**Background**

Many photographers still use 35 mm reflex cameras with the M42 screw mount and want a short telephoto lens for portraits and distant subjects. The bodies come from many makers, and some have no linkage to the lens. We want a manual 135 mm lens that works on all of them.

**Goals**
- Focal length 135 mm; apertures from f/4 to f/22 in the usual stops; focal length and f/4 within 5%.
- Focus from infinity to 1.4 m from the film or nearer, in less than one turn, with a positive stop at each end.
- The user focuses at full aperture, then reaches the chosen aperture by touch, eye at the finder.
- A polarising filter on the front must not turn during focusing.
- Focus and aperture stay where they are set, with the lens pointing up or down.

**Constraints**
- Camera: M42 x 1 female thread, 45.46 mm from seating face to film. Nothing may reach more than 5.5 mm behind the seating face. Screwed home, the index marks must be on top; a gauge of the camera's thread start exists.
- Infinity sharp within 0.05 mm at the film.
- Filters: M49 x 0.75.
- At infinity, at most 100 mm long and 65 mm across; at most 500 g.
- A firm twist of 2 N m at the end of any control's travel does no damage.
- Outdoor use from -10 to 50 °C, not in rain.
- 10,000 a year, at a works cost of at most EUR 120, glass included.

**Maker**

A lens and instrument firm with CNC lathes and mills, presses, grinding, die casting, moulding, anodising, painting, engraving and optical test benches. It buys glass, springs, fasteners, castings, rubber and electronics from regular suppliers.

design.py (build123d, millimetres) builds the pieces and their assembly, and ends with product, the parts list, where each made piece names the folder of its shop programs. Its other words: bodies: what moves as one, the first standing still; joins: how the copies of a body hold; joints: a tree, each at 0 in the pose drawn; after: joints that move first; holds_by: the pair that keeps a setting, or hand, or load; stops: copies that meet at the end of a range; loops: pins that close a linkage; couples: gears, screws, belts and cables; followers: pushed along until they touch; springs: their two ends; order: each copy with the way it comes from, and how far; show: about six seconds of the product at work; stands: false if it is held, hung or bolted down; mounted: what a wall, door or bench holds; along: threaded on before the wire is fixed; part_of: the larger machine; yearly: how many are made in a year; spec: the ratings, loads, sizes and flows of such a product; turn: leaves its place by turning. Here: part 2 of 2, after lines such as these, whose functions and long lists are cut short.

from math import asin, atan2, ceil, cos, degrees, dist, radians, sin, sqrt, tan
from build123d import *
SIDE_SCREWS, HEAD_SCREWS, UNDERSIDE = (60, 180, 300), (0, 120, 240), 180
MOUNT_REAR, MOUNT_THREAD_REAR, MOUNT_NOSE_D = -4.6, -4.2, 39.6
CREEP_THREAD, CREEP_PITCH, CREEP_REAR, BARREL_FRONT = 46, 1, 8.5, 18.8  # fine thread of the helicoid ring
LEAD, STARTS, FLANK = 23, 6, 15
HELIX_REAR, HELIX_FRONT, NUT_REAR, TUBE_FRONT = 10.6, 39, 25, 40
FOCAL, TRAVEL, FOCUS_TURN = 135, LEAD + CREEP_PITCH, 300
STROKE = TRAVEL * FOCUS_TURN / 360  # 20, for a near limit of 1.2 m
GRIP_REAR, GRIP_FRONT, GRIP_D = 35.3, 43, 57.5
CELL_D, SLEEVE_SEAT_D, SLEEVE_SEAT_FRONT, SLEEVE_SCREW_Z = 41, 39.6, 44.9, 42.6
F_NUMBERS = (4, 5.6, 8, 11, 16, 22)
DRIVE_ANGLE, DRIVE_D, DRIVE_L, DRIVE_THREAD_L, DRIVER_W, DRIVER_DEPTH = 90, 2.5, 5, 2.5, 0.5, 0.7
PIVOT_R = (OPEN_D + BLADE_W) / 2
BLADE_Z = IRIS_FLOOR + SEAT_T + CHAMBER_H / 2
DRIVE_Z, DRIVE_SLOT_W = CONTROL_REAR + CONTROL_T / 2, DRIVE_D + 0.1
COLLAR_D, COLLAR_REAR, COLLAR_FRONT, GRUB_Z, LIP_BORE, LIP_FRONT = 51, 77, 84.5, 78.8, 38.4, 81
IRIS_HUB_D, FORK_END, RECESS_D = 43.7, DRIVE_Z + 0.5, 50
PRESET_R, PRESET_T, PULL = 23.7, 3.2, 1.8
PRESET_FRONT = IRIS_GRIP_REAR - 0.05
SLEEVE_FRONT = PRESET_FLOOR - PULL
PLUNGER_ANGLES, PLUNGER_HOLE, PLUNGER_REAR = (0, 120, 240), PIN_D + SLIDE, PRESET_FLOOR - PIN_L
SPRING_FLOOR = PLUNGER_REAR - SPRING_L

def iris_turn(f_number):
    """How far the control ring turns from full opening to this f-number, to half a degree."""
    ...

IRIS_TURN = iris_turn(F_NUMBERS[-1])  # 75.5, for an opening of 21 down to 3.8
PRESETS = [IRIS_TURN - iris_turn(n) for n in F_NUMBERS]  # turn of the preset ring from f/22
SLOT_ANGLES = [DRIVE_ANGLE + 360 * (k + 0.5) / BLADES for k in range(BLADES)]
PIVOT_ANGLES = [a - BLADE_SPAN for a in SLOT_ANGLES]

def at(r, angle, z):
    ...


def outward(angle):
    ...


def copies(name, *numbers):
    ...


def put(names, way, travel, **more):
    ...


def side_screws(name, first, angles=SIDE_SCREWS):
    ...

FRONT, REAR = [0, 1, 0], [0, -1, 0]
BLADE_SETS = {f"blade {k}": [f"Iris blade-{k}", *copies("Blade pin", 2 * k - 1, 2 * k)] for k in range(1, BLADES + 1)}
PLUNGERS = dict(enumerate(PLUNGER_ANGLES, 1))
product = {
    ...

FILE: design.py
    "bodies": {
        "mount": ["Barrel-1", "Mount-1"],
        "focus ring": ["Helicoid ring-1", "Focus ring-1", *copies("Set screw", 1, 2, 3), "Stop pin-1"],
        "head": ["Helicoid tube-1", "Locating pin-1", "Baffle tube-1", "Lens cell-1", "Rear element-1", "Rear retainer-1", "Doublet-1",
                 "Spacer-1", "Front element-1", "Front retainer-1", "Pivot seat-1", "Seat screw-1", "Circlip-1", "Index sleeve-1",
                 *copies("Preset spring", *PLUNGERS), "Wave washer-1", "Front collar-1", *copies("Set screw", *range(4, 10))],
        "iris ring": ["Iris ring-1", "Lock pin-1", "Stop pin-3"],
        "control ring": ["Control ring-1", "Drive screw-1"],
        "preset ring": ["Preset ring-1", "Stop pin-2"],
        **{f"plunger {k}": [f"Plunger-{k}"] for k in PLUNGERS},
        **BLADE_SETS,
    },
    "joins": [
        ["Stop pin-1", "Focus ring-1", "press"], ["Stop pin-2", "Preset ring-1", "press"], ["Lock pin-1", "Iris ring-1", "press"],
        ["Stop pin-3", "Iris ring-1", "press"], ["Locating pin-1", "Helicoid tube-1", "press"], ["Circlip-1", "Lens cell-1", "snap"],
        *[[pin, leaf, "stake"] for leaf, *pins in BLADE_SETS.values() for pin in pins],
    ],

    "joints": [
        # Nothing clamps the focus: the friction and grease of the two threads hold it
        {"name": "focus", "type": "screw", "on": "mount", "moves": "focus ring", "at": at(0, 0, BARREL_FRONT - 5), "axis": FRONT,
         "pitch": CREEP_PITCH, "range": [0, FOCUS_TURN]},
        {"name": "extension", "type": "slide", "on": "mount", "moves": "head", "at": at(0, 0, NUT_REAR), "axis": FRONT, "range": [0, STROKE]},
        # The iris ring has this range with f/22 preset; any other preset shortens it
        {"name": "iris", "type": "hinge", "on": "head", "moves": "iris ring", "at": at(0, 0, SLEEVE_FRONT), "axis": FRONT, "range": [0, IRIS_TURN],
         "holds_by": ["Wave washer-1", "Iris ring-1"]},
        {"name": "control", "type": "hinge", "on": "head", "moves": "control ring", "at": at(0, 0, DRIVE_Z), "axis": FRONT, "range": [0, IRIS_TURN]},
        {"name": "preset", "type": "turn-slide", "on": "iris ring", "moves": "preset ring", "at": at(0, 0, PRESET_FRONT - PRESET_T / 2), "axis": FRONT,
         "range": {"slide": [-PULL, 0], "turn": [0, IRIS_TURN]}, "after": {"preset.slide": -PULL}, "holds_by": ["Lock pin-1", "Preset ring-1"]},
        *[{"name": f"plunger {k}", "type": "slide", "on": "head", "moves": f"plunger {k}", "at": at(PRESET_R, a, PLUNGER_REAR + 2), "axis": FRONT,
           "range": [-PULL, 0]} for k, a in PLUNGERS.items()],
        *[{"name": name, "type": "hinge", "on": "head", "moves": name, "at": at(PIVOT_R, a, BLADE_Z - 1), "axis": FRONT}
          for name, a in zip(BLADE_SETS, PIVOT_ANGLES)],
    ],
    "stops": [
        {"joint": "focus", "at": 0, "between": ["Stop pin-1", "Barrel-1"]},
        {"joint": "focus", "at": FOCUS_TURN, "between": ["Stop pin-1", "Barrel-1"]},
        {"joint": "iris", "at": 0, "between": ["Stop pin-3", "Front collar-1"]},
        {"joint": "iris", "at": IRIS_TURN, "between": ["Stop pin-2", "Index sleeve-1"]},
        {"joint": "preset.slide", "at": 0, "between": ["Preset ring-1", "Iris ring-1"]},
        {"joint": "preset.slide", "at": -PULL, "between": ["Preset ring-1", "Index sleeve-1"]},
        {"joint": "preset.turn", "at": 0, "between": ["Stop pin-2", "Index sleeve-1"]},
        {"joint": "preset.turn", "at": IRIS_TURN, "between": ["Stop pin-2", "Index sleeve-1"]},
    ],
    "couples": [{"follows": "extension", "drive": "focus", "ratio": TRAVEL / 360, "between": ["Helicoid tube-1", "Helicoid ring-1"], "left": True, "starts": STARTS}],
    "loops": [
        {"between": ["iris ring", "control ring"], "type": "slot", "at": at((CELL_D + IRIS_HUB_D) / 4, DRIVE_ANGLE, DRIVE_Z), "axis": outward(DRIVE_ANGLE), "along": FRONT},
        *[{"between": ["control ring", name], "type": "slot", "at": at(PIVOT_R, a, BLADE_Z + 1), "axis": FRONT, "along": outward(a)}
          for name, a in zip(BLADE_SETS, SLOT_ANGLES)],
    ],
    "followers": [{"joint": f"plunger {k}", "between": [f"Plunger-{k}", "Preset ring-1"], "toward": 1} for k in PLUNGERS],
    "springs": [{"copy": f"Preset spring-{k}", "from": ["head", at(PRESET_R, a, SPRING_FLOOR)], "to": [f"plunger {k}", at(PRESET_R, a, PLUNGER_REAR)]}
                for k, a in PLUNGERS.items()],

    "order": [
        *[{"group": name, "steps": [{"put": [leaf]}, put(pivot, REAR, 3), put(driven, FRONT, 3)]} for name, (leaf, pivot, driven) in BLADE_SETS.items()],
        # The iris is laid up on the bench, and the cell is lowered over it; the last blades are tucked under the first
        {"group": "iris", "steps": [{"put": ["Pivot seat-1"]}, *[put(f"@{name}", FRONT, 10) for name in BLADE_SETS], put("Control ring-1", FRONT, 10)]},
        {"group": "iris ring", "steps": [{"put": ["Iris ring-1"]}, put("Lock pin-1", REAR, 35), put("Stop pin-3", FRONT, 10)]},
        {"group": "preset ring", "steps": [{"put": ["Preset ring-1"]}, put("Stop pin-2", REAR, 25)]},
        {"group": "rings", "steps": [{"put": ["@iris ring"]}, put("@preset ring", REAR, 30)]},
        {"group": "sleeve", "steps": [{"put": ["Index sleeve-1"]}, put(copies("Preset spring", *PLUNGERS), FRONT, 20), put(copies("Plunger", *PLUNGERS), FRONT, 10)]},
        {"group": "head", "steps": [
            {"put": ["Lens cell-1"]}, put("@iris", FRONT, 40), put("Seat screw-1", outward(UNDERSIDE), 8),
            put("Circlip-1", FRONT, 35), put("Drive screw-1", outward(DRIVE_ANGLE), 10),
            put("Doublet-1", FRONT, 35), put("Spacer-1", FRONT, 15), put("Front element-1", FRONT, 10), put("Front retainer-1", FRONT, 8),
            put("Rear element-1", REAR, 10), put("Rear retainer-1", REAR, 6),
            put("@rings", FRONT, 40), put("Wave washer-1", FRONT, 8), put("Front collar-1", FRONT, 8), *side_screws("Set screw", 7, HEAD_SCREWS),
            put("@sleeve", REAR, 60), *side_screws("Set screw", 4, HEAD_SCREWS)]},
        {"group": "tube", "steps": [{"put": ["Helicoid tube-1"]}, put("Locating pin-1", FRONT, 8)]},
        {"group": "mount", "steps": [{"put": ["Mount-1"]}, put(copies("Guide key", 1, 2), FRONT, 10),
                                     put(copies("Key screw", 1, 2, 3, 4), FRONT, 35)]},  # tightened with the keys in a gauge
        {"group": "focus ring", "steps": [{"put": ["Focus ring-1"]}, put("Stop pin-1", REAR, 10)]},
        {"put": ["Barrel-1"]}, put("Helicoid ring-1", FRONT, 15),
        put("@tube", FRONT, 32, lead=-LEAD, at=at(0, 0, 0)),
        put("@mount", REAR, 40), *side_screws("Mount screw", 1),
        put("@focus ring", FRONT, 28), *side_screws("Set screw", 1),
        put("@head", FRONT, 35), put("Baffle tube-1", REAR, 35),
    ],
    "show": [
        {"move": {"preset.slide": -PULL}, "seconds": 0.3},
        {"move": {"preset.turn": PRESETS[3]}, "seconds": 0.6},
        {"move": {"preset.slide": 0}, "seconds": 0.3},
        {"move": {"focus": FOCUS_TURN}, "seconds": 2},
        {"move": {"iris": iris_turn(F_NUMBERS[3])}, "seconds": 1},
        {"move": {"iris": 0}, "seconds": 0.6},
        {"move": {"focus": 0}, "seconds": 1.4},
    ],
    "stands": False,
    "mounted": ["Mount-1"],
    "part_of": "35 mm reflex camera",
    "spec": {"size": [GRIP_D, COLLAR_FRONT - MOUNT_REAR, GRIP_D], "mates": [["Mount-1", "M42x1"], ["Front collar-1", "M49x0.75"]],
             "work": [{"drive": "focus", "by": "hand", "out": "extension", "travel": STROKE, "newtons": 3}],
             "loads": [{"joint": "focus", "newton_metres": 2}, {"joint": "iris", "newton_metres": 2}],  # a firm hand at the stops
             "use": "held", "celsius": [-10, 50]},
}
